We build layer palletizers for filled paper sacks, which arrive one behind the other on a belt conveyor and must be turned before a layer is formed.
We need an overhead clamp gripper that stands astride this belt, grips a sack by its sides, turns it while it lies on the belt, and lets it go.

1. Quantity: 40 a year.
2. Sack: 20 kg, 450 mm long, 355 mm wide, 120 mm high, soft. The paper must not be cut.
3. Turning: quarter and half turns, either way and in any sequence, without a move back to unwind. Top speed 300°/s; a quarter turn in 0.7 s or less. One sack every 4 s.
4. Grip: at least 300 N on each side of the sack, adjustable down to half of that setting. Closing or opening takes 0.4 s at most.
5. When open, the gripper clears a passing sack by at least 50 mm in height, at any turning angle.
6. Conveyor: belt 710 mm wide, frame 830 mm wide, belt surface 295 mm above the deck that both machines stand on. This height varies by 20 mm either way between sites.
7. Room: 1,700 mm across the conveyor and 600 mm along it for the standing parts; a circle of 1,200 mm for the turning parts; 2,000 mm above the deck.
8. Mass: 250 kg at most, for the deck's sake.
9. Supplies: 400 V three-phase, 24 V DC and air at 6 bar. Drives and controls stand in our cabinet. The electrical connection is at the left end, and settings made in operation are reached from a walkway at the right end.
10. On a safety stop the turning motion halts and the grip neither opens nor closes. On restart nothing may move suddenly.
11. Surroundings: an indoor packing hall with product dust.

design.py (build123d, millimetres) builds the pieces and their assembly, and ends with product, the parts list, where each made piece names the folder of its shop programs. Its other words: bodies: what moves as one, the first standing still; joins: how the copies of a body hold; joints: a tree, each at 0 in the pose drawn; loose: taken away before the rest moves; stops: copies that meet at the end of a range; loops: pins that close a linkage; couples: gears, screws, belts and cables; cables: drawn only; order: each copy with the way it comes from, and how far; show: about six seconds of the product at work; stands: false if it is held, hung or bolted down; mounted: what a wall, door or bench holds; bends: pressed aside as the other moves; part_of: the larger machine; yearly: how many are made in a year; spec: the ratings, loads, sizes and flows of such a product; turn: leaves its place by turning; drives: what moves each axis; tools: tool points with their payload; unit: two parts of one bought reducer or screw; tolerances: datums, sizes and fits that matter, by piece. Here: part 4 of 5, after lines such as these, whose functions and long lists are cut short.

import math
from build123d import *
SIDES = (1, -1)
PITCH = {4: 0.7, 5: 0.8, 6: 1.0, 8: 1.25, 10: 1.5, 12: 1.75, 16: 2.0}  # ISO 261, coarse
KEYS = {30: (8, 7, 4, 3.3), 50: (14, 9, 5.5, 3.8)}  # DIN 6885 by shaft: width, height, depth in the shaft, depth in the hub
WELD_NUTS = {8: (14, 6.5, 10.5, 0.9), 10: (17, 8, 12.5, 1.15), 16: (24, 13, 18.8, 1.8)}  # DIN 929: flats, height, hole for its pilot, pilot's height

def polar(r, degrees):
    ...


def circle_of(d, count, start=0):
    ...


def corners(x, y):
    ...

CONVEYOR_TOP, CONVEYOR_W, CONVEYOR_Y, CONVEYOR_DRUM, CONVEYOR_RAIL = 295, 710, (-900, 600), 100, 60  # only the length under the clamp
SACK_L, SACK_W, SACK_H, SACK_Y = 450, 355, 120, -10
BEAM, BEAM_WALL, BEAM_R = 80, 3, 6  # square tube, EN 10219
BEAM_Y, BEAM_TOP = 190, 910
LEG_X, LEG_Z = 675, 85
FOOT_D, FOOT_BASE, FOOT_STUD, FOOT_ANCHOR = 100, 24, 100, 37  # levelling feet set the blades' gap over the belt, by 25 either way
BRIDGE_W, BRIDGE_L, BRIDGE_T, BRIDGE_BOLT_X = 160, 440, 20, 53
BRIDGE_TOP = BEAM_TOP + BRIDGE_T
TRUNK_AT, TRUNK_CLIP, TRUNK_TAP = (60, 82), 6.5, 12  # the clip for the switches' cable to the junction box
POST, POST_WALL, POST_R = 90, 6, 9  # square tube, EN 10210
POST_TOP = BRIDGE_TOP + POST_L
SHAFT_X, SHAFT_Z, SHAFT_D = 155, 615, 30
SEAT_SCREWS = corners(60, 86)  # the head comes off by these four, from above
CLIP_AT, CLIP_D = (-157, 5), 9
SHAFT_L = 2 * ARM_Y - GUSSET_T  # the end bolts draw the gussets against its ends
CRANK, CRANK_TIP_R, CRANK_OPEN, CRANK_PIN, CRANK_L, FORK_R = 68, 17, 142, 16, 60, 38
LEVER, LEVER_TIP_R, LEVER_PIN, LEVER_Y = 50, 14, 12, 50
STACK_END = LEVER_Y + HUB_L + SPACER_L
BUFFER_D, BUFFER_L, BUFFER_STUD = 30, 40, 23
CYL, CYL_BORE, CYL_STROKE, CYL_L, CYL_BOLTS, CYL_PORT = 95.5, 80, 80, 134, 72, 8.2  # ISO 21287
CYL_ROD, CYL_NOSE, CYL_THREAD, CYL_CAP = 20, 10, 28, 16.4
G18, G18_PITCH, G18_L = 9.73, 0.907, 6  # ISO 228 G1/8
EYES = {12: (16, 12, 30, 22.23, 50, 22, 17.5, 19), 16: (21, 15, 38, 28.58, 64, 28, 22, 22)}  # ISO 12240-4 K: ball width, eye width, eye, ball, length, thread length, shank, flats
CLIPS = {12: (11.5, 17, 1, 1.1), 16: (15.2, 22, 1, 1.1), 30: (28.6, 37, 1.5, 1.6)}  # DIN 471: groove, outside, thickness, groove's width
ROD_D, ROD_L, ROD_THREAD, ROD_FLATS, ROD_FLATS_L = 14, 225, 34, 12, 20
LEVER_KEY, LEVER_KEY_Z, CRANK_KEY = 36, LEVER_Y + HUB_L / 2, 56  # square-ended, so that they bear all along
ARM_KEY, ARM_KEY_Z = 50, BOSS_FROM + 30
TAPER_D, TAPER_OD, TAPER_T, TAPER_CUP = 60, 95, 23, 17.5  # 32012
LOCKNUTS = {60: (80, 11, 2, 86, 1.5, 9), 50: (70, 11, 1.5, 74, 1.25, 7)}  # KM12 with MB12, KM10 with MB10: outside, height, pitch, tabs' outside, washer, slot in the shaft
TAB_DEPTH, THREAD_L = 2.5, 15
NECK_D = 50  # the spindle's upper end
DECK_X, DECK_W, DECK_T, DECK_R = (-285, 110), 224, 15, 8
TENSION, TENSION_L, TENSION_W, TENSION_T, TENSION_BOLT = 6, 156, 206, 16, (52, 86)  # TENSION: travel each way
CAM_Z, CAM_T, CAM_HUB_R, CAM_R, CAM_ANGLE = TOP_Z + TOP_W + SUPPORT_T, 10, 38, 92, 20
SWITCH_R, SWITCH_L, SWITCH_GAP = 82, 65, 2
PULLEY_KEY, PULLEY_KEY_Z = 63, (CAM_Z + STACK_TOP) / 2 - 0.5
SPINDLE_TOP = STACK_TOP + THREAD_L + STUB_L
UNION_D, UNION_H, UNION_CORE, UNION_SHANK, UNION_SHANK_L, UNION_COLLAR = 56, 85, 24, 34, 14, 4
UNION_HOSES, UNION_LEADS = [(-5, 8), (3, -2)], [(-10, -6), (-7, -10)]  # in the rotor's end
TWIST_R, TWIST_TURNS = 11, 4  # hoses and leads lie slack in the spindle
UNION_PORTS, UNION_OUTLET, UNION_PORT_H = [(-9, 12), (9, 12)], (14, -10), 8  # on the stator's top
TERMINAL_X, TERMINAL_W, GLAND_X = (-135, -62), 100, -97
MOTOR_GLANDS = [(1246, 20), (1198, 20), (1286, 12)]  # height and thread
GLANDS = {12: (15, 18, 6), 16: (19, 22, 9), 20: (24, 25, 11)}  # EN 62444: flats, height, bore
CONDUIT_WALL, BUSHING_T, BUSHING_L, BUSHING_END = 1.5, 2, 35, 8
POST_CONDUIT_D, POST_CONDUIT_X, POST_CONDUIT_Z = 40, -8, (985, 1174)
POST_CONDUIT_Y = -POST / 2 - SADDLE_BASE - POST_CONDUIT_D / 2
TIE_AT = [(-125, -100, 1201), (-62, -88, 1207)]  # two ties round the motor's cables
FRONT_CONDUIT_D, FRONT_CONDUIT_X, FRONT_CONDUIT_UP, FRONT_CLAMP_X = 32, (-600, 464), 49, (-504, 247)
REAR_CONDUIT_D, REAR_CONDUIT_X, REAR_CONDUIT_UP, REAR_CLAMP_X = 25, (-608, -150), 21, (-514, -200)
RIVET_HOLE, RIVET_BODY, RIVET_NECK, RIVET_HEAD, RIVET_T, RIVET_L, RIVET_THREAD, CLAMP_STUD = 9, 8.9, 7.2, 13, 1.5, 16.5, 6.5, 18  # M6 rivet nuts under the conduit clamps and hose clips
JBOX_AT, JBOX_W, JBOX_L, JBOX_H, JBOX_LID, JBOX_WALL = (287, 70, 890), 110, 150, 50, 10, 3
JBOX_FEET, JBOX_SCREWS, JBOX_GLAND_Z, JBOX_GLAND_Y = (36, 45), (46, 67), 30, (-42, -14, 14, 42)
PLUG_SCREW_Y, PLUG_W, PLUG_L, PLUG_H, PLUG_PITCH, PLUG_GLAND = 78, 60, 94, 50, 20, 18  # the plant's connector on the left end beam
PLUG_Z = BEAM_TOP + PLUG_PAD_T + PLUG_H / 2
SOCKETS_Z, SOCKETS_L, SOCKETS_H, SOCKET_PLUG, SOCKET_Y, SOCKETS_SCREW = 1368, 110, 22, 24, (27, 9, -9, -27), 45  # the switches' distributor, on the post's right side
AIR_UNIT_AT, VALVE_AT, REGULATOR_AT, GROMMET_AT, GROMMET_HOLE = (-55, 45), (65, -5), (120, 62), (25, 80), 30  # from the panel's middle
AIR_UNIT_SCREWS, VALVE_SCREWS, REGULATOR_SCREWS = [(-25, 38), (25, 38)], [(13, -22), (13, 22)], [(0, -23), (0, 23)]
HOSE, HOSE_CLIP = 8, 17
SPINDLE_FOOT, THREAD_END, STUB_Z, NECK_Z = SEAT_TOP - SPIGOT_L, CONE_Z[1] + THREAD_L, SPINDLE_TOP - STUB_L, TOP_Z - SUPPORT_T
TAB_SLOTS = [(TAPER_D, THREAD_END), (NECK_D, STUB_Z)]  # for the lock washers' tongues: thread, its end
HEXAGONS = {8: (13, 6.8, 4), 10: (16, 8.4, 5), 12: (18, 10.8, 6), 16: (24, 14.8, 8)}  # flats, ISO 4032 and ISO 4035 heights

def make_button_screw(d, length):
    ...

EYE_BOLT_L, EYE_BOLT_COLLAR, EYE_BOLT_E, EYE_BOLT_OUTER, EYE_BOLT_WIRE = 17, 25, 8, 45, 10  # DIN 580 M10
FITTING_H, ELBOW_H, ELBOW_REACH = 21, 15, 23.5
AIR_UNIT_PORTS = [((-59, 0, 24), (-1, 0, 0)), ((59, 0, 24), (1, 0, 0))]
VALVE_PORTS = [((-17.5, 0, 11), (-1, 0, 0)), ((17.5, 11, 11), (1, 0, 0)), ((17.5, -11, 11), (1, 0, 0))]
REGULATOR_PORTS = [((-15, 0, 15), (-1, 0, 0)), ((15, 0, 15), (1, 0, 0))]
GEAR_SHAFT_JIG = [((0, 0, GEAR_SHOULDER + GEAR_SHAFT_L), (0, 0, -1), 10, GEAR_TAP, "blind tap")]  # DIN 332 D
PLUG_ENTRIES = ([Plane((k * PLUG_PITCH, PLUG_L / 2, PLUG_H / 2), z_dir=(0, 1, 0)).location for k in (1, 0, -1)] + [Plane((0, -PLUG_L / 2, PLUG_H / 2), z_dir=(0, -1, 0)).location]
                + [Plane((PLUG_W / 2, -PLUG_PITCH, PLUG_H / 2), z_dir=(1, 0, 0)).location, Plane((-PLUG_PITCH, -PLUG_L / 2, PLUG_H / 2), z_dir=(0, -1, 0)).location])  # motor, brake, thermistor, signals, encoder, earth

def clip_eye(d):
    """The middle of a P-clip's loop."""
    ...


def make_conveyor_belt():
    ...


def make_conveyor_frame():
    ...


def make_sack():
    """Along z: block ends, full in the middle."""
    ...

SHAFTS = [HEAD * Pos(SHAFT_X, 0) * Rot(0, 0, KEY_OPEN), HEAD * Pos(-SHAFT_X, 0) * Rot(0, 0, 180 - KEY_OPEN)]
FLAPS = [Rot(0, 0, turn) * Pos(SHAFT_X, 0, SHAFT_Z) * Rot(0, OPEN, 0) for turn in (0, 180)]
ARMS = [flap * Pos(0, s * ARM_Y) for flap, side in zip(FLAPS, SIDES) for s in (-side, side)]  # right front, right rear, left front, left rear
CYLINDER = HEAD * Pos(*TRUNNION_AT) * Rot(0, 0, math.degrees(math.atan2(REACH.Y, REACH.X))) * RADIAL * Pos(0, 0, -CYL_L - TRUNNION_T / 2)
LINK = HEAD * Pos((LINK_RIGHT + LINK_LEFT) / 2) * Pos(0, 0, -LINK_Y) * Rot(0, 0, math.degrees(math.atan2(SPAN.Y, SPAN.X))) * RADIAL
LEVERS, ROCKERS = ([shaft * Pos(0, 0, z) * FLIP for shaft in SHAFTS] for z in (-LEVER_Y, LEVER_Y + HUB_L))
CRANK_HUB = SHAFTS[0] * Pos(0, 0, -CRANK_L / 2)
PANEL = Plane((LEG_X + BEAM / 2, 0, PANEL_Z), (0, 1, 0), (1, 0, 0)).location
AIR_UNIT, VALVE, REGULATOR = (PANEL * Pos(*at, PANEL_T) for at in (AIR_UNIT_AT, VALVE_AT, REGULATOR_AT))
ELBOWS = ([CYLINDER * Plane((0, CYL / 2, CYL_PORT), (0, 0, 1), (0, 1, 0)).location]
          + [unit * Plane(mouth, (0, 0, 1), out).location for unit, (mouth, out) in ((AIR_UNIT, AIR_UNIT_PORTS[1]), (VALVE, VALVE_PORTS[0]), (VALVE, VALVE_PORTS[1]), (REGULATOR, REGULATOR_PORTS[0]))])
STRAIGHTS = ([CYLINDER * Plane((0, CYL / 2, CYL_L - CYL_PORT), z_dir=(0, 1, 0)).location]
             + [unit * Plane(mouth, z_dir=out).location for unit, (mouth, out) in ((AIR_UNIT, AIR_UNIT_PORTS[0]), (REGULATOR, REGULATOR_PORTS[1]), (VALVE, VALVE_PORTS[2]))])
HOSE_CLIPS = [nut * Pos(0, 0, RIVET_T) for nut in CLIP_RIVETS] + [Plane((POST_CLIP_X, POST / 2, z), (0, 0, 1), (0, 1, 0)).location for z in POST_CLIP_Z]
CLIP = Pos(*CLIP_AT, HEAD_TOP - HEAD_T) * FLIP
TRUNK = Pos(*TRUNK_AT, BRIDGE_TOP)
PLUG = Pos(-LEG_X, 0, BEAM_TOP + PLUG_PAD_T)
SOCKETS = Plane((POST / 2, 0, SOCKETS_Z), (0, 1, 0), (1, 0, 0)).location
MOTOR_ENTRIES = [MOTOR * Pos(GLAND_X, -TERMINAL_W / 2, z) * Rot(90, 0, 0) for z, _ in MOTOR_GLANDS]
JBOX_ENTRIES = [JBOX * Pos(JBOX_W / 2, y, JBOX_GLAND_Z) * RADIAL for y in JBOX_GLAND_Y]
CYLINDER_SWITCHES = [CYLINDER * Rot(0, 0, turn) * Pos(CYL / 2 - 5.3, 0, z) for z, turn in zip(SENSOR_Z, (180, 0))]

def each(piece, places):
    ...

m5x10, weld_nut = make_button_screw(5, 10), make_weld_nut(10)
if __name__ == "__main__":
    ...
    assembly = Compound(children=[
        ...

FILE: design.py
        *each(m5x10, [unit * Pos(x, y, 4) for unit, screws in ((AIR_UNIT, AIR_UNIT_SCREWS), (REGULATOR, REGULATOR_SCREWS)) for x, y in screws]),  # Air unit screw
        *each(make_button_screw(5, 30), [VALVE * Pos(x, y, 22) for x, y in VALVE_SCREWS]),  # Valve screw
        make_conveyor_frame(),  # Conveyor frame-1
        make_conveyor_belt(),  # Conveyor belt-1
        Pos(0, SACK_Y, CONVEYOR_TOP) * Rot(90, 0, 0) * make_sack(),  # Sack-1
    ])


# ---- The product

def copies(piece, *numbers):
    """copies("Leg", 4) names all four; copies("Leg", 3, 4) those from 3 to 4."""
    first, last = numbers if len(numbers) == 2 else (1, numbers[0])
    return [f"{piece}-{k}" for k in range(first, last + 1)]


def one(*pieces):
    return [f"{piece}-1" for piece in pieces]


def point(place, *local):
    return [round(v, 3) for v in (place * Pos(*local)).position] if local else [round(v, 3) for v in place.position]


def way(place, *local):
    return [round(v, 5) for v in (place * Pos(*local)).position - place.position]


def thread(male, d, start, end, pitch=None, **more):
    return {"male": male, "d": d, "pitch": pitch or PITCH[d], "from": list(start), "to": list(end), **more}


def tapped(jig):
    return [thread(False, d, mouth, Vector(mouth) + Vector(along) * depth) for mouth, along, d, depth, kind in jig if "tap" in kind]


def air_ports(ports):
    return [thread(False, G18, mouth, Vector(mouth) - Vector(out) * (G18_L + 1), G18_PITCH) for mouth, out in ports]


def made(name, material, finish, **more):
    return {name: {"folder": name.lower().replace(" ", "_"), "material": material, "finish": finish, **more}}


def bought(names, item, material=None, finish=None, grams=None, **more):
    entry = {"bought": item, "material": material, "finish": finish, "grams": grams, **more}
    return {name: {k: v for k, v in entry.items() if v is not None} for name in ([names] if isinstance(names, str) else names)}


def flange_bolts(names, d, length):
    return bought(names, f"hex flange bolt M{d} x {length}, class {10.9 if d > 6 else 8.8}, with locking serration, zinc coated, DIN 6921", "steel", "zinc steel", threads=[thread(True, d, (0, 0, 0), (0, 0, -length))])


def flange_nuts(names, d):
    return bought(names, f"hex flange nut M{d} with locking serration, DIN 6923", "steel", "zinc steel", threads=[thread(False, d, (0, 0, 0), (0, 0, d))])


def weld_nuts(names, d, finish):
    return bought(names, f"hexagon weld nut M{d}, DIN 929, unplated", "mild steel", finish, threads=[thread(False, d, (0, 0, -WELD_NUTS[d][3]), (0, 0, WELD_NUTS[d][1]))])


def keys(names, d, length, form="A"):
    return bought(names, f"parallel key DIN 6885 {form} {KEYS[d][0]} x {KEYS[d][1]} x {length}", "steel C45", "steel")


def circlip(name, d):
    groove, _, thickness, width = CLIPS[d]
    return bought(name, f"shaft circlip DIN 471 {d} x {thickness}, groove {groove} x {width}", "spring steel", BLACK, flexible=True)


def locknut(nut, washer, d, grams):
    _, height, pitch, *_ = LOCKNUTS[d]
    return {**bought(nut, f"bearing locknut KM{d // 5}, M{d} x {pitch}, DIN 981", "steel", "steel", grams[0], threads=[thread(False, d, (0, 0, 0), (0, 0, height), pitch)]),
            **bought(washer, f"tab washer MB{d // 5}, DIN 5406", "steel", "steel", grams[1])}


def rod_end(body, ball, d, pitch, hand, grams):
    item, length = f"female rod end M{d} x {pitch}, {hand}-hand, bore {d}, maintenance-free", EYES[d][4]
    return {**bought(body, item, "zinc steel", "zinc steel", grams, threads=[thread(False, d, (0, 0, -length), (0, 0, EYES[d][5] - length), pitch, hand=hand)]),
            **bought(ball, item, "bearing steel", "chrome", grams // 4)}


def gland(name, d):
    return bought(name, f"cable gland M{d} x 1.5", "PA6", "#e6e6e0 plastic", threads=[thread(True, d, (0, 0, 0), (0, 0, -7), 1.5)])


S235, S355, C45, ALLOY, SHEET = "mild steel S235", "structural steel S355", "steel C45", "alloy steel 42CrMo4", "steel DC01"
PALE, RED, BLUE, MOTOR_GREY, ZINC, BLACK = "#d7d9de paint", "#d9400f paint", "#2457a8 paint", "#4d5d68 paint", "zinc steel", "blackened steel"
GEARMOTOR = "helical gearbox 9.3:1 with induction motor 0.75 kW, 1400 rpm, 400 V, 1.9 A, PTC thermal protector, spring brake 10 N m 24 V, encoder 1024 pulses"
UCF206, TAPER, BALL = "flanged bearing unit UCF206, shaft 30, bolts 83 apart", "taper roller bearing 32012, 60 x 95 x 23", "sealed self-aligning ball bearing 2210-2RS, 50 x 90 x 23"
AIR_CYLINDER = "compact air cylinder 80 x 80, ISO 21287, magnetic piston, 3016 N at 6 bar"
BUFFER, BOX = "polyurethane stop buffer 30 x 40, 90 Shore A, with M8 x 23 stud", "die-cast junction box 150 x 110 x 60, IP65, with terminal rail"
RING_TERMINAL = "crimp ring terminal M6, yellow, 4-6 mm2"
ROTARY_UNION = "rotary union with slip ring: two air passages, 10 bar, push-in ports for 8 mm tube; six circuits 24 V 2 A, leads with M8 plugs"
CONVEYOR = "the plant's belt conveyor, 710 wide"

PIECES = {}

for entry in [
    made("Foot plate", S235, PALE), made("Leg", S235, PALE), made("Front beam", S235, PALE), made("Rear beam", S235, PALE), made("End beam", S235, PALE), made("Beam sleeve", S235, PALE),
    made("Bridge plate", S235, PALE), made("Post", S355, PALE), made("Drive plate", S235, PALE), made("Jack block", S235, PALE), made("Tension plate", S235, ZINC),
    made("Belt guard", SHEET, PALE), made("Top bearing flange", S355, ZINC), made("Switch cam", S235, ZINC), made("Pulley cap", S355, ZINC), made("Torque stay", S235, ZINC),
    made("Spindle housing", S355, BLUE), made("Housing cap", S355, BLUE), made("Seal ring", C45, "ground steel"),
    made("Spindle", S355, "steel", threads=[thread(True, d, (0, 0, end), (0, 0, end - THREAD_L), LOCKNUTS[d][2]) for d, end in TAB_SLOTS]),
    made("Head box", S235, RED), made("Seat plate", S235, RED), made("Seat rib", S235, RED), made("Side cover", SHEET, RED), made("Bottom cover", SHEET, RED),
    made("Cover post", "aluminium 6061-T6", "aluminium"), made("Cylinder bracket", S235, ZINC), made("Trunnion", S355, ZINC),
    made("Right buffer bracket", S355, ZINC), made("Left buffer bracket", S355, ZINC), made("Flap shaft", C45, "ground steel"), made("Short spacer", S235, ZINC), made("Long spacer", S235, ZINC),
    made("Crank", S355, ZINC), made("Coupling lever", S355, ZINC), made("Stop rocker", S355, ZINC), made("Crank pin", ALLOY, BLACK), made("Lever pin", ALLOY, BLACK),
    made("Coupling rod", C45, ZINC, threads=[thread(True, LEVER_PIN, (0, 0, s * ROD_L / 2), (0, 0, s * (ROD_L / 2 - ROD_THREAD)), hand=hand) for s, hand in zip(SIDES, ("right", "left"))]),
    made("Arm boss", S355, RED), made("Arm gusset", S235, RED), made("Arm bar", S355, RED), made("Blade pad", S235, RED), made("Right jaw blade", S235, RED), made("Left jaw blade", S235, RED),
    made("Post conduit", S235, ZINC), made("Front conduit", S235, ZINC), made("Rear conduit", S235, ZINC), made("Box shelf", S235, PALE), made("Connector pad", S235, PALE), made("Air panel", S235, PALE),
    made("Trunnion pin", ALLOY, "ground steel"),

    flange_bolts("Earth screw", 6, 10), flange_bolts(["Guard screw", "Side cover screw", "Bottom cover screw", "Connector screw", "Trunk clip screw", "Post clip screw", "Stay screw"], 6, 12),
    flange_bolts(["Top screw", "Box screw"], 6, 16), flange_bolts(["Top flange screw", "Beam clip screw"], 6, 20), flange_bolts("Bracket screw", 8, 16), flange_bolts(["Buffer bracket screw", "Blade bolt"], 8, 20),
    flange_bolts(["Tension plate screw", "Hub screw", "Pulley screw"], 10, 30), flange_bolts("Bridge bolt", 12, 120), flange_bolts("Shaft end bolt", 16, 30),
    flange_nuts("Bridge nut", 12), flange_nuts("Buffer nut", 8), flange_nuts("Clip nut", 6),
    bought("Housing screw", "ISO4762 M12x80", finish=ZINC), bought("Jack screw", "ISO4762 M8x50"), bought("Gearbox screw", "ISO4762 M8x25"), bought("Clamp screw", "ISO4762 M8x20"), bought("Trunnion screw", "ISO4762 M10x30"),
    bought("Bearing screw", "socket cap screw M10 x 35 with captive washer, ISO 10644", "steel", ZINC, threads=[thread(True, 10, (0, 0, 0), (0, 0, -33))]),
    bought(["Saddle screw", "Blanking screw", "Air unit screw"], "ISO7380 M5x10", finish=ZINC), bought(["Valve screw", "Distributor screw"], "ISO7380 M5x30", finish=ZINC), bought("Lid screw", "ISO7380 M4x16", finish=ZINC),
    bought("Union set screw", "ISO4026 M6x6"), weld_nuts(["Bearing nut", "Hub nut"], 10, RED), weld_nuts("Buffer bracket nut", 8, ZINC), weld_nuts("Foot nut", 16, PALE), bought("Foot locknut", "ISO4032 M16"),
    bought("Levelling foot", "bolt-down levelling foot M16 x 100, steel base 100 with two anchor holes, 1000 kg", "zinc steel", ZINC, 640, threads=[thread(True, 16, (0, 0, FOOT_BASE), (0, 0, FOOT_BASE + FOOT_STUD))]),
    bought("Lifting eye", "eye bolt DIN580 M10, 230 kg, steel C15E, zinc-plated", "forged steel C15E", ZINC, 93, threads=[thread(True, 10, (0, 0, 0), (0, 0, -EYE_BOLT_L))]),
    bought("Buffer washer", "spacer washer M8, 23 x 6, steel", "steel", BLACK), bought("Support ring", "support ring 50 x 62 x 3, steel, DIN 988", "spring steel", "steel"),
    bought("Rivet nut", "blind rivet nut M6, flat head, sheet 3-5.5, steel", "zinc steel", ZINC, 4.7, threads=[thread(False, 6, (0, 0, RIVET_THREAD - RIVET_L), (0, 0, -RIVET_L))]),
    bought("Switch nut", "ISO4035 M12x1"), bought("Rod eye nut", "ISO4035 M16x1.5"), bought("Right-hand locknut", "ISO4035 M12"),
    bought("Left-hand locknut", "thin nut M12, left-hand, ISO 4035", "steel", ZINC, threads=[thread(False, 12, (0, 0, 0), (0, 0, HEXAGONS[12][2]), hand="left")]),
    bought("Hub dowel", "ISO2338 8x16"),
    keys("Pulley key", NECK_D, PULLEY_KEY), keys("Lever key", SHAFT_D, LEVER_KEY, "B"), keys("Crank key", SHAFT_D, CRANK_KEY, "B"), keys("Arm key", SHAFT_D, ARM_KEY),
    circlip("Shaft circlip", SHAFT_D), circlip("Crank circlip", CRANK_PIN), circlip("Lever circlip", LEVER_PIN),
    locknut("Spindle locknut", "Lock washer", TAPER_D, (170, 25)), locknut("Pulley locknut", "Pulley lock washer", NECK_D, (140, 16)),
    bought("Grease nipple", "grease nipple M6, DIN 71412 A", "steel", ZINC, threads=[thread(True, 6, (0, 0, 0), (0, 0, -5.5))]),

    bought("Flange bearing housing", UCF206, "cast iron", "#161d33 paint", 790), bought("Flange bearing outer ring", UCF206, "bearing steel 100Cr6 with rubber seals", BLACK, 170),
    bought("Flange bearing inner ring", UCF206, "bearing steel 100Cr6", "bright steel", 140),
    bought("Taper bearing outer ring", TAPER, "bearing steel 100Cr6", "ground steel", 210), bought("Taper bearing inner ring", TAPER, "bearing steel 100Cr6", "ground steel", 390),
    bought("Top bearing outer ring", BALL, "bearing steel 100Cr6", "ground steel", 330), bought("Top bearing inner ring", BALL, "bearing steel 100Cr6", "ground steel", 240),
    bought("Lower shaft seal", "rotary shaft seal 100 x 120 x 12, type A, nbr", "rubber NBR", "black rubber", 70), bought("Upper shaft seal", "rotary shaft seal 55 x 80 x 10, type A, nbr", "rubber NBR", "black rubber", 45),
    bought("Trunnion bush", "flanged composite bush 12 x 14 x 9, flange 20", "mild steel strip with sintered bronze and PTFE lining", "bronze", 4),
    rod_end("Rod eye", "Rod eye ball", CRANK_PIN, 1.5, "right", 180), rod_end("Right-hand rod end", "Right-hand ball", LEVER_PIN, 1.75, "right", 92), rod_end("Left-hand rod end", "Left-hand ball", LEVER_PIN, 1.75, "left", 92),
    bought("Buffer", BUFFER, "TPU", "#c8a24a rubber", 32), bought("Buffer stud", BUFFER, "zinc steel", ZINC, 18, threads=[thread(True, 8, (0, 0, 0), (0, 0, -BUFFER_STUD))]),
    bought("Toothed belt", "high-torque timing belt HTD 8M HP, 8 mm pitch, 30 wide, 712 long", "rubber CR", "black rubber", 130),
    bought("Small pulley", "timing pulley HTD 8M, 24 teeth, 30 mm belt, one flange, bore 30, keyway", "steel C45", BLACK, 700),
    bought("Large pulley", "timing pulley HTD 8M, 72 teeth, 30 mm belt, one flange, bore 50, keyway", "cast iron", BLACK, 3800),

    bought("Gearbox housing", GEARMOTOR, "cast iron", MOTOR_GREY, 6500), bought("Gearbox shaft", GEARMOTOR, "steel C45", "steel", 1900, threads=tapped(GEAR_SHAFT_JIG)),
    bought("Motor frame", GEARMOTOR, "aluminium", MOTOR_GREY, 2600, threads=[thread(False, d, (GLAND_X, -TERMINAL_W / 2, z), (GLAND_X, 8 - TERMINAL_W / 2, z), 1.5) for z, d in MOTOR_GLANDS]),
    bought("Motor stator", GEARMOTOR, "electrical steel and copper", "copper", 4600), bought("Motor rotor", GEARMOTOR, "steel C45", "steel", 3300),
    bought("Motor bearing", GEARMOTOR, "bearing steel 100Cr6", "ground steel", 100), bought("Motor brake", GEARMOTOR, "steel", BLACK, 2600),
    bought("Motor encoder", GEARMOTOR, "aluminium", "aluminium", 350), bought("Motor cowl", GEARMOTOR, "steel DC01", MOTOR_GREY, 1300),
    gland("Motor gland", 20), gland("Thermistor gland", 12), gland("Box gland", 16),
    bought("Proximity switch", "inductive proximity switch M12 x 1, 24 V PNP, 4 mm range, with lead and M8 plug", "nickel-plated brass", "nickel", 35, threads=[thread(True, 12, (0, 0, 0), (0, 0, 10 - SWITCH_L), 1)]),
    bought("Cylinder body", AIR_CYLINDER, "aluminium", "aluminium", 1750,
           threads=[thread(False, 10, (x, y, CYL_L), (x, y, CYL_L - 20)) for x, y in corners(CYL_BOLTS / 2, CYL_BOLTS / 2)] + air_ports([((0, CYL / 2, z), (0, 1, 0)) for z in (CYL_PORT, CYL_L - CYL_PORT)])),
    bought("Cylinder rod", AIR_CYLINDER, "stainless steel", "stainless steel", 560, threads=[thread(True, 16, (0, 0, CYL_L + CYL_NOSE), (0, 0, CYL_L + CYL_NOSE + CYL_THREAD), 1.5)]),
    bought("Cylinder switch", "magnetic cylinder switch for a T-groove, 24 V PNP, with lead, M8 plug and clamp screw", "PA6", "black plastic", 8),
    bought("Elbow fitting", "push-in elbow G1/8, 8 mm tube, swivelling, 10 bar", "nickel-plated brass", "nickel", 18, threads=[thread(True, G18, (0, 0, 0), (0, 0, -G18_L), G18_PITCH)]),
    bought("Straight fitting", "push-in pneumatic fitting G1/8, 8 mm tube, straight, 10 bar", "nickel-plated brass", "nickel", 14, threads=[thread(True, G18, (0, 0, 0), (0, 0, -G18_L), G18_PITCH)]),
    bought("Union rotor", ROTARY_UNION, "stainless steel", "stainless steel", 380), bought("Union stator", ROTARY_UNION, "aluminium", "black anodised aluminium", 450),
    bought("Air service unit", "air service unit G1/8: lockable shut-off, filter regulator 6 bar, gauge, soft-start and dump valve 24 V 2.5 W", "aluminium", "#8a9096 paint", 880, threads=air_ports(AIR_UNIT_PORTS)),
    bought("Clamp valve", "pneumatic solenoid valve 5/3, closed in the middle, G1/8, 24 V DC 3 W, with manual overrides and exhaust throttles", "aluminium", "aluminium", 320, threads=air_ports(VALVE_PORTS)),
    bought("Clamp regulator", "pressure regulator G1/8 with return flow, 2.5 to 6 bar", "aluminium", "black plastic", 130, threads=air_ports(REGULATOR_PORTS)),
    bought("Junction box", BOX, "aluminium", "#4f5d6b paint", 420,
           threads=[thread(False, 6, (x, y, 0), (x, y, 12)) for x, y in corners(*JBOX_FEET)] + [thread(False, 4, (x, y, JBOX_H), (x, y, JBOX_H - 14)) for x, y in corners(*JBOX_SCREWS)]
           + [thread(False, 16, (JBOX_W / 2, y, JBOX_GLAND_Z), (JBOX_W / 2 - JBOX_WALL, y, JBOX_GLAND_Z), 1.5) for y in JBOX_GLAND_Y]),
    bought("Junction box lid", BOX, "aluminium", "#a3aba3 paint", 190), bought("Terminal rail", BOX, "PA6", "#b9b9b0 plastic", 160),
    bought("Base connector", "heavy-duty modular connector in a surface housing, keyed, with 400 V 16 A, earth and signal contacts", "aluminium", "#8a9096 paint", 380),
    bought("Earth terminal", RING_TERMINAL, "copper, tinned", "tin", 1.9), bought("Earth terminal sleeve", RING_TERMINAL, "PVC", "yellow plastic", 0.2),
    bought("Sensor distributor", "passive sensor distributor with four M8 sockets and trunk cable, 24 V, IP67", "PBT-GF30", "black plastic", 110),
    *[bought(f"{name} conduit bushing", f"conduit end bushing {d}", "PP", "#e9e9e6 plastic") for name, d in (("Post", POST_CONDUIT_D), ("Front", FRONT_CONDUIT_D), ("Rear", REAR_CONDUIT_D))],
    *[bought(f"{name} conduit clamp", f"stand-off pipe clamp {d} with M6 stud", "zinc steel", ZINC, threads=[thread(True, 6, (0, 0, 0), (0, 0, -CLAMP_STUD))]) for name, d in (("Front", FRONT_CONDUIT_D), ("Rear", REAR_CONDUIT_D))],
    bought("Conduit saddle", "spacer-bar saddle clip for conduit 40", "zinc steel", ZINC), *[bought(name, f"nylon P-clip {d}", "PA6", "black plastic") for name, d in (("Cable clip", CLIP_D), ("Trunk clip", TRUNK_CLIP), ("Hose clip", HOSE_CLIP))],
    bought("Cable tie", "cable tie 3.6 x 140, nylon, 180 N", "pa66", "black plastic", 0.71, flexible=True), bought("Grommet", "rubber grommet 30 x 22 x 5", "rubber EPDM", "black rubber"), bought("Beam cap", "ribbed tube plug 80 x 80", "LDPE", "#d7d9de plastic"),
    bought("Conveyor frame", CONVEYOR, "steel", "#d9d8c8 paint", 45000, prop=True), bought("Conveyor belt", CONVEYOR, "PVC", "#5c5c48 plastic", 35000, prop=True),
    bought("Sack", "filled paper sack, 20 kg", "paper", "#eeb51a paper", 20000, prop=True),
]:
    PIECES.update(entry)


def flap_copies(k):
    """All that swings with the right (1) or left (2) flap."""
    pair = lambda piece: copies(piece, 2 * k - 1, 2 * k)
    hand = ("Right", "Left")[k - 1]
    return ([f"{piece}-{k}" for piece in ("Flap shaft", "Shaft circlip", "Stop rocker", "Coupling lever", "Lever pin", "Lever circlip")] + one(f"{hand} jaw blade", f"{hand}-hand ball")
            + copies("Blade bolt", 4 * k - 3, 4 * k) + copies("Clamp screw", 4 * k, 4 * k + 3)
            + [copy for piece in ("Arm boss", "Arm gusset", "Arm bar", "Arm key", "Blade pad", "Shaft end bolt", "Lever key", "Flange bearing inner ring") for copy in pair(piece)])


def all_of(**counts):
    return [copy for piece, count in counts.items() for copy in copies(piece.replace("_", " "), count)]


# The flange bearings' inner rings are locked on the flap shafts by their own grub screws, drawn as part of the rings
BODIES = {
    "frame": one("Front beam"),
    "head": all_of(Spindle=1, Seal_ring=1, Taper_bearing_inner_ring=2, Lock_washer=1, Spindle_locknut=1, Support_ring=2, Top_bearing_inner_ring=1, Pulley_key=1, Switch_cam=1, Large_pulley=1,
                   Pulley_lock_washer=1, Pulley_locknut=1, Union_rotor=1, Union_set_screw=2, Seat_plate=1, Hub_dowel=2, Hub_screw=4, Hub_nut=4,
                   Head_box=1, Seat_rib=2, Cover_post=4, Top_screw=5, Cable_clip=1, Clip_nut=1, Side_cover=2, Side_cover_screw=8,
                   Bottom_cover=1, Bottom_cover_screw=4, Flange_bearing_housing=4, Flange_bearing_outer_ring=4, Bearing_screw=16, Bearing_nut=16, Cylinder_bracket=2, Bracket_screw=8, Trunnion_bush=2,
                   Right_buffer_bracket=1, Left_buffer_bracket=1, Buffer_bracket_screw=4, Buffer_bracket_nut=4, Buffer=4, Buffer_stud=4, Buffer_washer=4, Buffer_nut=4),
    "right flap": flap_copies(1) + all_of(Short_spacer=3, Crank_key=1, Crank=1, Clamp_screw=3, Crank_pin=1, Crank_circlip=1, Rod_eye_ball=1),
    "left flap": flap_copies(2) + ["Short spacer-4", "Long spacer-1"],
    "coupling rod": one("Coupling rod", "Right-hand rod end", "Right-hand locknut", "Left-hand rod end", "Left-hand locknut"),
    "cylinder": all_of(Cylinder_body=1, Cylinder_switch=2, Trunnion=1, Trunnion_screw=4, Trunnion_pin=2, Elbow_fitting=1, Straight_fitting=1),
    "piston": one("Cylinder rod", "Rod eye", "Rod eye nut"),
    "gear output": one("Gearbox shaft", "Small pulley", "Pulley cap", "Pulley screw"),
    "motor rotor": one("Motor rotor"),
    "sack": one("Sack"),
}

# Welds are MAG seams, at weld nuts three tacks, and coats go on after welding. Set screws and socket screws in tapped holes go in with medium thread lock.
# Seals, bushes, caps and conduit bushings are drawn as fitted, without the oversize that they are sold with
JOINS = ([[f"Leg-{k}", other, "weld"] for k in range(1, 5) for other in (f"Foot plate-{k}", ("Front beam-1", "Rear beam-1")[k % 2])]
         + [[f"Beam sleeve-{k}", ("Front beam-1", "Rear beam-1")[k % 2], "weld"] for k in range(1, 5)]
         + [[end, beam, "weld"] for end in copies("End beam", 2) for beam in one("Front beam", "Rear beam")]
         + [[*one(a, b), "weld"] for a, b in (("Post", "Bridge plate"), ("Post", "Drive plate"), ("Jack block", "Drive plate"), ("Seat plate", "Spindle"), ("Box shelf", "Rear beam"), ("Air panel", "End beam"))]
         + [["Connector pad-1", "End beam-2", "weld"]]
         + [[f"Foot nut-{k}", f"Foot plate-{k}", "weld"] for k in range(1, 5)]
         + [[f"Rivet nut-{k}", ("Front beam-1", "Rear beam-1")[k > 2], "crimp"] for k in range(1, 7)]
         + [[copy, "Head box-1", "weld"] for copy in all_of(Seat_rib=2, Bearing_nut=16, Hub_nut=4)]
         + [[f"Buffer bracket nut-{k}", ("Right buffer bracket-1", "Left buffer bracket-1")[k > 2], "weld"] for k in range(1, 5)]
         + [[f"Arm gusset-{k}", f"{piece}-{k}", "weld"] for k in range(1, 5) for piece in ("Arm boss", "Arm bar")]
         + [[f"Blade pad-{k}", ("Right jaw blade-1", "Left jaw blade-1")[k > 2], "weld"] for k in range(1, 5)]
         + [[f"Beam cap-{k}", ("Front beam-1", "Rear beam-1")[k > 2], "press"] for k in range(1, 5)]
         + [[copy, "Spindle-1", "press"] for copy in one("Seal ring", "Taper bearing inner ring", "Top bearing inner ring")]
         + [[copy, "Spindle housing-1", "press"] for copy in copies("Taper bearing outer ring", 2) + one("Lower shaft seal")]
         + [["Upper shaft seal-1", "Housing cap-1", "press"]] + [[dowel, "Seat plate-1", "press"] for dowel in copies("Hub dowel", 2)]
         + [["Crank-1", "Flap shaft-1", "clamp"]] + [[f"{hub}-{k}", f"Flap shaft-{k}", "clamp"] for hub in ("Stop rocker", "Coupling lever") for k in (1, 2)]
         + [[f"{a}-{k}", f"{b}-{k if many else 1}", "press"] for k in (1, 2) for a, b, many in (("Trunnion bush", "Cylinder bracket", True), ("Lever pin", "Coupling lever", True), ("Trunnion pin", "Trunnion", False))]
         + [[f"{name} conduit bushing-{k}", f"{name} conduit-1", "press"] for name in ("Post", "Front", "Rear") for k in (1, 2)]
         + [[f"{clamp}-{k}", f"{name} conduit-1", "clamp"] for clamp, name in (("Conduit saddle", "Post"), ("Front conduit clamp", "Front"), ("Rear conduit clamp", "Rear")) for k in (1, 2)]
         + [[switch, "Cylinder body-1", "clamp"] for switch in copies("Cylinder switch", 2)]
         + [["Grommet-1", "Air panel-1", "snap"]])

UP, DOWN, FRONT, REAR, RIGHT, LEFT = [0, 0, 1], [0, 0, -1], [0, -1, 0], [0, 1, 0], [1, 0, 0], [-1, 0, 0]


def put(what, side=None, travel=None, **more):
    return {"put": [what] if isinstance(what, str) else what, **({"from": side, "travel": travel} if side else {}), **more}


def group(name, *steps):
    return {"group": name, "steps": list(steps)}


def shaft_steps(k):
    """A flap shaft with its keys, spacers and hubs, all from its rear end."""
    keyward, slide = way(SHAFTS[k - 1], 1, 0, 0), lambda copy: put(copy, REAR, SHAFT_L / 2 + STACK_END + 5)
    hub = lambda copy, key, place, *screws: [put(key, keyward, 10), slide(copy), put(copies("Clamp screw", *screws), way(place, 0, -1, 0), 40)]
    middle = [slide("Short spacer-2"), *hub("Crank-1", "Crank key-1", CRANK_HUB, 1, 3), slide("Short spacer-3")] if k == 1 else [slide("Long spacer-1")]
    return group(f"shaft {k}", put(f"Flap shaft-{k}"), put(f"Shaft circlip-{k}", FRONT, 135), slide(f"Short spacer-{3 * k - 2}"),
                 *hub(f"Stop rocker-{k}", f"Lever key-{2 * k - 1}", ROCKERS[k - 1], 4 * k, 4 * k + 1), *middle,
                 group(f"lever {k}", put(f"Coupling lever-{k}"), put(f"Lever pin-{k}", REAR, 45)), *hub(f"@lever {k}", f"Lever key-{2 * k}", LEVERS[k - 1], 4 * k + 2, 4 * k + 3))


def buffer_steps(k, hand, out, inward):
    pair = lambda piece: copies(piece, 2 * k - 1, 2 * k)
    buffers = [step for n in (2 * k - 1, 2 * k) for step in (group(f"buffer {n}", put([f"Buffer-{n}", f"Buffer stud-{n}"]), put(f"Buffer washer-{n}", inward, 25)), put(f"@buffer {n}", out, 30))]
    return [group(f"stop {k}", put(f"{hand} buffer bracket-1"), put(pair("Buffer bracket nut"), REAR, 10), *buffers, put(pair("Buffer nut"), inward, 15)), put(f"@stop {k}", DOWN, 140),
            put(pair("Buffer bracket screw"), FRONT, 25)]


def arm_steps(n):
    outward, inward, normal = (REAR, FRONT)[n % 2], (FRONT, REAR)[n % 2], way(ARMS[n - 1], 0, 0, 1)
    return [put([f"Flange bearing {part}-{n}" for part in ("housing", "outer ring", "inner ring")], outward, 130), put(copies("Bearing screw", 4 * n - 3, 4 * n), outward, 40),
            put(f"Arm key-{n}", way(SHAFTS[(n - 1) // 2], 1, 0, 0), 10),
            group(f"arm {n}", put(f"Arm gusset-{n}"), put(f"Arm boss-{n}", inward, 10), put(f"Arm bar-{n}", normal, 10)), put(f"@arm {n}", outward, 90), put(f"Shaft end bolt-{n}", outward, 35)]


def foot_steps(k):
    return [group(f"foot {k}", put(f"Levelling foot-{k}"), put(f"Foot locknut-{k}", UP, 80)), put(f"@foot {k}", DOWN, 65)]


def blade_steps(k, hand):
    normal = way(FLAPS[k - 1], 0, 0, 1)
    return [group(f"blade {k}", put(f"{hand} jaw blade-1"), put(copies("Blade pad", 2 * k - 1, 2 * k), normal, 10)), put(f"@blade {k}", [-v for v in normal], 20), put(copies("Blade bolt", 4 * k - 3, 4 * k), normal, 25)]


def conduit_steps(name):
    return [put(copies(f"{name} conduit clamp", 2), UP, 22), put(f"{name} conduit-1", LEFT, 900), put(f"{name} conduit bushing-1", LEFT, 32), put(f"{name} conduit bushing-2", RIGHT, 32)]


ROD_OUT, PORT_UP = way(CYLINDER, 0, 0, 1), way(CYLINDER, 0, 1, 0)
# The belt drops over the pulleys with the tension plate slid in, and the plate's screws are tightened after the jack screw
# Frame, column, spindle, head box, arms and blades are welded and coated before anything is screwed to them, and the junction box's lid goes on after wiring
# The head's hoses and leads are fitted on the bench and drawn up the spindle as the head goes on; their slack lets them be plugged into the rotary union before it is seated
ORDER = [
    group("bridge",
          put(copies("Foot plate", 4)), put(copies("Foot nut", 4), DOWN, 10), put(copies("Leg", 4), UP, 20),
          group("front beam", put("Front beam-1"), put(["Beam sleeve-2", "Beam sleeve-4"], DOWN, 80)), put("@front beam", UP, 20),
          group("rear beam", put("Rear beam-1"), put(["Beam sleeve-1", "Beam sleeve-3"], DOWN, 80)), put("@rear beam", UP, 20),
          put(copies("End beam", 2), UP, 100), put("Connector pad-1", UP, 20), put("Box shelf-1", FRONT, 20), put("Air panel-1", RIGHT, 20),
          put(copies("Rivet nut", 4), UP, 20), put(copies("Rivet nut", 5, 6), REAR, 20), put(["Beam cap-1", "Beam cap-3"], LEFT, 25), put(["Beam cap-2", "Beam cap-4"], RIGHT, 25),
          *[step for k in range(1, 5) for step in foot_steps(k)]),
    put("@bridge"),
    group("column",
          put("Bridge plate-1"), put("Post-1", UP, 20), put("Drive plate-1", UP, 20), put("Jack block-1", UP, 20),
          group("cartridge",
                put("Spindle-1"), put("Seat plate-1", DOWN, 15), put(copies("Hub dowel", 2), DOWN, 15), put("Seal ring-1", UP, 880), put("Taper bearing inner ring-1", UP, 850),
                group("housing", put("Spindle housing-1"), put("Taper bearing outer ring-1", DOWN, 45), put("Taper bearing outer ring-2", UP, 30), put("Lower shaft seal-1", DOWN, 20), put("Grease nipple-1", REAR, 10)),
                put("@housing", UP, 860), put("Taper bearing inner ring-2", UP, 760), put("Lock washer-1", UP, 740), put("Spindle locknut-1", UP, 740),
                group("cap", put("Housing cap-1"), put("Upper shaft seal-1", UP, 20)), put("@cap", UP, 740)),
          put("@cartridge", DOWN, 700), *[put(f"Housing screw-{k}", path=[[0, 0, 85], [x, y, 0]]) for k, (x, y) in enumerate(circle_of(2 * BRIDGE_L, 4), 1)],
          put("Support ring-1", UP, 135), put(one("Top bearing outer ring", "Top bearing inner ring"), UP, 135), put("Top bearing flange-1", UP, 135), put(copies("Top flange screw", 6), UP, 30),
          put(copies("Lifting eye", 2), UP, 25)),
    put("@column", UP, 210), put(copies("Bridge bolt", 4), UP, 125), put(copies("Bridge nut", 4), DOWN, 25),
    put("Proximity switch-1", UP, 45), put("Switch nut-1", DOWN, 35), put("Switch nut-2", UP, 30),
    put("Tension plate-1", UP, 20), put(copies("Tension plate screw", 4), UP, 35),
    put(one("Gearbox housing", "Gearbox shaft", "Motor frame", "Motor stator", "Motor rotor", "Motor brake", "Motor encoder", "Motor cowl") + copies("Motor bearing", 2),
        path=[[0, 0, -8], [-TENSION + 1, 0, 0], [0, 0, -82], [-250, 0, 0]]),
    *[put(copies("Gearbox screw", k, k + 1), path=[[0, 0, -30], [0, s * DECK_W, 0]]) for k, s in zip((1, 3), SIDES)], put(copies("Motor gland", 2) + one("Thermistor gland"), FRONT, 12),
    put("Support ring-2", UP, 110), put("Pulley key-1", RIGHT, 10), put("Switch cam-1", UP, 105), put("Large pulley-1", UP, 95), put("Pulley lock washer-1", UP, 40), put("Pulley locknut-1", UP, 40),
    put("Small pulley-1", UP, 60), put("Toothed belt-1", UP, 90), put("Pulley cap-1", UP, 10), put("Pulley screw-1", UP, 35), put("Jack screw-1", LEFT, 55),
    put("Torque stay-1", UP, 30), put(copies("Stay screw", 2), UP, 20),
    group("head",
          put("Head box-1"), put(copies("Seat rib", 2), UP, 30), put(copies("Hub nut", 4), DOWN, 10), *[put(copies("Bearing nut", 4 * n - 3, 4 * n), (FRONT, REAR)[n % 2], 10) for n in range(1, 5)],
          put("Cable clip-1", DOWN, 20), put("Top screw-5", UP, 20), put("Clip nut-1", DOWN, 12),
          group("cylinder",
                put(one("Cylinder body", "Cylinder rod")), put("Cylinder switch-1", FRONT, 10), put("Cylinder switch-2", REAR, 10), put(one("Elbow fitting", "Straight fitting"), PORT_UP, 10),
                group("trunnion", put("Trunnion-1"), put("Trunnion pin-1", FRONT, 35), put("Trunnion pin-2", REAR, 35)), put("@trunnion", ROD_OUT, 45), put(copies("Trunnion screw", 4), ROD_OUT, 45),
                put("Rod eye nut-1", ROD_OUT, 35), put(one("Rod eye", "Rod eye ball"), ROD_OUT, 25),
                group("front bracket", put("Cylinder bracket-1"), put("Trunnion bush-1", REAR, 12)), put("@front bracket", FRONT, 15),
                group("rear bracket", put("Cylinder bracket-2"), put("Trunnion bush-2", FRONT, 12)), put("@rear bracket", REAR, 15)),
          put("@cylinder", DOWN, 180), put(copies("Bracket screw", 4), FRONT, 20), put(copies("Bracket screw", 5, 8), REAR, 20),
          *buffer_steps(1, "Right", RIGHT, LEFT), *buffer_steps(2, "Left", LEFT, RIGHT),
          shaft_steps(1), put("@shaft 1", RIGHT, 140), shaft_steps(2), put("@shaft 2", LEFT, 120),
          put("Crank pin-1", REAR, 67), put("Crank circlip-1", FRONT, 8),
          group("coupling rod", put("Coupling rod-1"), put("Right-hand locknut-1", way(LINK, 0, 0, 1), 25), put(one("Right-hand rod end", "Right-hand ball"), way(LINK, 0, 0, 1), 20),
                put("Left-hand locknut-1", way(LINK, 0, 0, -1), 25), put(one("Left-hand rod end", "Left-hand ball"), way(LINK, 0, 0, -1), 20)),
          put("@coupling rod", path=[[0, 20.3, 0], [10, 0, 0], [0, 0, -130]]), put(copies("Lever circlip", 2), REAR, 8),
          *[step for n in range(1, 5) for step in arm_steps(n)], *blade_steps(1, "Right"), *blade_steps(2, "Left"),
          put(copies("Cover post", 2), RIGHT, 30), put(copies("Cover post", 3, 4), LEFT, 30), put(copies("Top screw", 4), UP, 20),
          put("Side cover-1", RIGHT, 20), put(copies("Side cover screw", 4), RIGHT, 15), put("Side cover-2", LEFT, 20), put(copies("Side cover screw", 5, 8), LEFT, 15)),
    put("@head", path=[[0, 0, -30], [0, -600, 0]]), *[put(f"Hub screw-{k}", path=[[0, 0, 35], [0, 4 * y, 0]]) for k, (_, y) in enumerate(SEAT_SCREWS, 1)],
    put("Bottom cover-1", DOWN, 20), put(copies("Bottom cover screw", 4), DOWN, 15),
    put(one("Union rotor", "Union stator"), UP, 20), put("Union set screw-1", LEFT, 10), put("Union set screw-2", FRONT, 10),
    put("Belt guard-1", UP, 240), put(copies("Guard screw", 2), REAR, 15), put(copies("Guard screw", 3, 4), FRONT, 15),
    group("post conduit", put("Post conduit-1"), put(copies("Conduit saddle", 2), UP, 160), put("Post conduit bushing-1", DOWN, 32), put("Post conduit bushing-2", UP, 32)),
    put("@post conduit", FRONT, 30), put(copies("Saddle screw", 4) + copies("Blanking screw", 2), FRONT, 15), *conduit_steps("Front"), *conduit_steps("Rear"),
    put(one("Junction box", "Terminal rail", "Junction box lid"), UP, 30), put(copies("Box screw", 4), DOWN, 20),
    put(copies("Lid screw", 4), UP, 22), put(copies("Box gland", 4), RIGHT, 12), put("Base connector-1", UP, 20), put(copies("Connector screw", 2), UP, 15),
    put(one("Earth terminal", "Earth terminal sleeve"), UP, 20), put("Earth screw-1", UP, 15), put("Sensor distributor-1", RIGHT, 20), put(copies("Distributor screw", 2), RIGHT, 35),
    put("Grommet-1", RIGHT, 10), put("Air service unit-1", RIGHT, 30), put("Straight fitting-2", FRONT, 10), put("Elbow fitting-2", REAR, 10),
    group("valve", put("Clamp valve-1"), put("Elbow fitting-3", FRONT, 10), put(["Elbow fitting-4", "Straight fitting-4"], REAR, 10)), put("@valve", RIGHT, 30),
    group("regulator", put("Clamp regulator-1"), put("Elbow fitting-5", FRONT, 10), put("Straight fitting-3", REAR, 10)), put("@regulator", RIGHT, 50),
    put(copies("Air unit screw", 4), RIGHT, 15), put(copies("Valve screw", 2), RIGHT, 35),
    put(copies("Hose clip", 4), REAR, 20), put(all_of(Beam_clip_screw=2, Post_clip_screw=2), REAR, 25), put("Trunk clip-1", UP, 20), put("Trunk clip screw-1", UP, 15), put(copies("Cable tie", 2), in_place="tied"),
    put(one("Conveyor frame", "Conveyor belt"), FRONT, 1000), put("Sack-1", FRONT, 600),
]


# ---- Cables and hoses

AIR, LEAD_GREY, BEHIND = "#3f7fd0 plastic", "#cfcfc8 plastic", DECK_W / 2 + 18


def via(x, y, z, heading, body="frame"):
    return [body, [round(x, 1), round(y, 1), round(z, 1)], list(heading)]


def port(place, at, out=(0, 0, 1), leaving=True, body="frame"):
    """A cable's end at a point of a fitting."""
    return [body, point(place, *at), way(place, *[v if leaving else -v for v in out])]


def cable(d, finish, *through):
    return {"d": d, "finish": finish, "through": list(through)}


def at_plug(k):
    return port(PLUG * PLUG_ENTRIES[k], (0, 0, 1), leaving=False)


def motor_cable(k, d, finish, u, v):
    """From the terminal box through the ties across the motor's front, down the post conduit and through the rear conduit; u and v are its place in the bundle."""
    x, y, z = point(MOTOR_ENTRIES[k], 0, 0, GLANDS[MOTOR_GLANDS[k][1]][1])
    top, foot, bend = POST_CONDUIT_Z[1] + BUSHING_END, POST_CONDUIT_Z[0] - BUSHING_END, 32
    down_x, down_y, low, run_y, run_z = POST_CONDUIT_X + 1.6 * u, POST_CONDUIT_Y + 1.6 * v, BRIDGE_TOP + 8 + v / 2, BEAM_Y + u, BEAM_TOP + REAR_CONDUIT_UP + v
    across = -BRIDGE_W / 2 - 14 + 2.4 * u
    ties = [via(tx, ty + u, tz + v, RIGHT) for tx, ty, tz in TIE_AT]
    return cable(d, finish, port(MOTOR_ENTRIES[k], (0, 0, 1)), via(x, y, z, FRONT), via(x + 40, y - bend, (z + TIE_AT[0][2]) / 2, (1, 0, (TIE_AT[0][2] - z) / 80)), *ties,
                 via(down_x, down_y, top, DOWN), via(down_x, down_y, foot, DOWN), via(down_x - bend, down_y, low, LEFT),
                 via(across, down_y + 50, low, REAR), via(across, run_y - 50, low, REAR), via(REAR_CONDUIT_X[1] + BUSHING_END - 4, run_y, run_z, LEFT), via(REAR_CONDUIT_X[0] - BUSHING_END, run_y, run_z, LEFT),
                 via(-LEG_X + (1 - k) * PLUG_PITCH, run_y - 60, PLUG_Z, FRONT), at_plug(k))


def into_box(k):
    gx, gy, gz = point(JBOX_ENTRIES[k], 0, 0, GLANDS[16][1])
    return [via(gx, gy, gz, LEFT), via(gx - GLANDS[16][1] - 10, gy, gz, LEFT)]


def trunk_cable():
    """Down behind the post, through its clip, under the shelf and up into a gland of the junction box."""
    gx, gy, gz = point(JBOX_ENTRIES[1], 0, 0, GLANDS[16][1])
    under, lane = gz - 52, 20 + gy / 4
    cx, cy, cz = point(TRUNK * clip_eye(TRUNK_CLIP))
    return cable(6, LEAD_GREY, port(SOCKETS, (0, -SOCKETS_L / 2 - 12, SOCKETS_H / 2), (0, -1, 0)), via(POST / 2 + 9, 36, SOCKETS_Z - 105, (-0.3, 1, -0.6)), via(28, 56, SOCKETS_Z - 160, DOWN),
                 via(24, cy - 8, BRIDGE_TOP + 50, DOWN), via(cx - 10, cy, cz, RIGHT), via(cx + 20, cy, cz, RIGHT), via(BRIDGE_W, lane, under, RIGHT),
                 via(JBOX_AT[0] - JBOX_W / 2, lane, under, RIGHT), via(gx, gy, under, RIGHT), via(gx + 26, gy, (gz + under) / 2, UP), *into_box(1))


def valve_lead(k, unit, plug):
    """From a coil's plug through the panel's grommet, and over the end beam to the junction box."""
    (px, py, pz), (x, y, z) = point(unit, *plug), point(PANEL, GROMMET_AT[0] + 5.4 * (k - 2.5), GROMMET_AT[1], 0)
    gy = point(JBOX_ENTRIES[k])[1]
    return cable(5, LEAD_GREY, port(unit, plug), via(px + 25, (py + y) / 2, (pz + z) / 2, Vector(0, y - py, z - pz).normalized()), via(x + 20, y, z, LEFT), via(x - 5, y, z, LEFT),
                 via(x - 40, y + 8, (z + BEAM_TOP) / 2, DOWN), via(x - BEAM, (y + gy) / 2, BEAM_TOP + 4, LEFT), via(JBOX_AT[0] + 190, gy, BEAM_TOP - 15, LEFT), *into_box(k))


def up_the_spindle(x, y, into=0):
    """All the way up the passage to the rotary union's rotor, in a loose twist that gives as the cylinder swings."""
    foot, top, start, quarters = SPINDLE_FOOT + 30, STUB_Z - 30, math.degrees(math.atan2(y, x)), 4 * TWIST_TURNS
    rise = (top - foot) / quarters
    twist = [via(*polar(TWIST_R, start + 90 * k), foot + k * rise, Vector(*polar(TWIST_R * math.pi / 2, start + 90 * (k + 1)), rise).normalized(), "head") for k in range(1, quarters)]
    return [via(x, y, foot, UP, "head"), *twist, via(x, y, top, UP, "head"), via(x, y, SPINDLE_TOP - UNION_SHANK_L + into, UP, "head")]


def over_guard(x, y, back_x, back_y, into=0):
    """From the rotary union's stator in a bow over the guard, and down its wall."""
    top, half = SPINDLE_TOP + UNION_H + UNION_PORT_H, Vector(back_x - x, back_y - y) / 2
    return [via(x, y, top - into, UP), via(x, y, top + 5, UP), via(x + half.X, y + half.Y, top + 5 + half.length, half.normalized()), via(back_x, back_y, top, DOWN), via(back_x, back_y, POST_TOP - 10, DOWN)]


def at_socket(k):
    return port(SOCKETS, (0, SOCKET_Y[k], SOCKETS_H + SOCKET_PLUG), leaving=False)


def home_lead():
    """From the switch's tail round the post's corner to the distributor."""
    tail = CAM_Z - SWITCH_GAP - SWITCH_L
    return cable(4, LEAD_GREY, via(0, SWITCH_R, tail, DOWN), via(25, SWITCH_R, tail - 25, RIGHT), via(POST + 35, 30, SOCKETS_Z + SOCKET_Y[2] + 5, (0, -1, -0.3)), at_socket(2))


def switch_lead(k):
    """Up the cylinder's side, in a bow to the clip, and along the head's top into the spindle."""
    x, y, z = point(CLIP * clip_eye(CLIP_D), 0, 3.4 * k - 1.7, 0)
    side = 2 * k - 1
    return cable(3, LEAD_GREY, port(CYLINDER_SWITCHES[k], (3.5, 0, -8), (0.6, 0, -1), body="cylinder"), port(CYLINDER_SWITCHES[k], (9.5, 22 * side, -26), (0, side, 0), body="cylinder"),
                 via(x + 20, y + 32 * side, z - 12, (-1, -0.1 * side, 0.1), "head"), via(x - 22, y + 14 * side, z - 5, (0, -side, 0.3), "head"), via(x - 7, y, z, RIGHT, "head"), via(-36, y, z, RIGHT, "head"),
                 via(*UNION_LEADS[k], SPINDLE_FOOT + 2, UP, "head"), *up_the_spindle(*UNION_LEADS[k]))


def union_lead(k):
    x, y = UNION_OUTLET[0], UNION_OUTLET[1] + 3.4 * k - 1.7
    return cable(3, LEAD_GREY, *over_guard(x, y, DECK_X[1] + 18 + 6 * k, y), at_socket(k))


def elbow(k, leaving=True, body="frame"):
    return port(ELBOWS[k], (ELBOW_REACH - 16, 0, ELBOW_H), (1, 0, 0), leaving, body), port(ELBOWS[k], (ELBOW_REACH + 2, 0, ELBOW_H), (1, 0, 0), leaving, body)


def straight(k, leaving=True, body="frame"):
    return port(STRAIGHTS[k], (0, 0, FITTING_H - 16), leaving=leaving, body=body), port(STRAIGHTS[k], (0, 0, FITTING_H + 1), leaving=leaving, body=body)

def bridge_hose(k):
    """From the rotary union down behind the post and along the back of the rear beam, to the regulator (0) or the valve's port B (1)."""
    x, side = UNION_PORTS[k][0], 4.1 * (2 * k - 1)
    clips = [[via(*point(clip * clip_eye(HOSE_CLIP), along, side, 0), way(clip, -1, 0, 0)) for along in (10, -10)] for clip in HOSE_CLIPS]
    _, y, z = clips[0][0][1]
    end_x, _, end_z = point(STRAIGHTS[2 + k])
    return cable(HOSE, AIR, *over_guard(*UNION_PORTS[k], 3 * x, BEHIND, 14), via(2 * x, BEHIND - 30, POST_TOP - 75, (0, -1, -0.8)), *clips[3], *clips[2],
                 via(side, BEAM_Y - 50, BRIDGE_TOP + 14, REAR), via(side + 10, BRIDGE_L / 2, BRIDGE_TOP + 10, (0.3, 1, -0.2)), via(80 + side, y + 8, z + 8, (1, -0.1, -0.3)), *clips[1], *clips[0],
                 via(LEG_X + 10, y + 4, z + 4, RIGHT), via(end_x + 6, y - 32, (z + end_z) / 2, (0, -1, (end_z - z) / 80)), *straight(2 + k, False)[::-1])


def panel_hose(a, b):
    (x, y0, z0), (_, y1, z1) = (point(ELBOWS[k], ELBOW_REACH, 0, ELBOW_H) for k in (a, b))
    across = Vector(0, y1 - y0, z1 - z0)
    return cable(HOSE, AIR, *elbow(a), via(x + across.length / 2, (y0 + y1) / 2, (z0 + z1) / 2, across.normalized()), *elbow(b, False)[::-1])
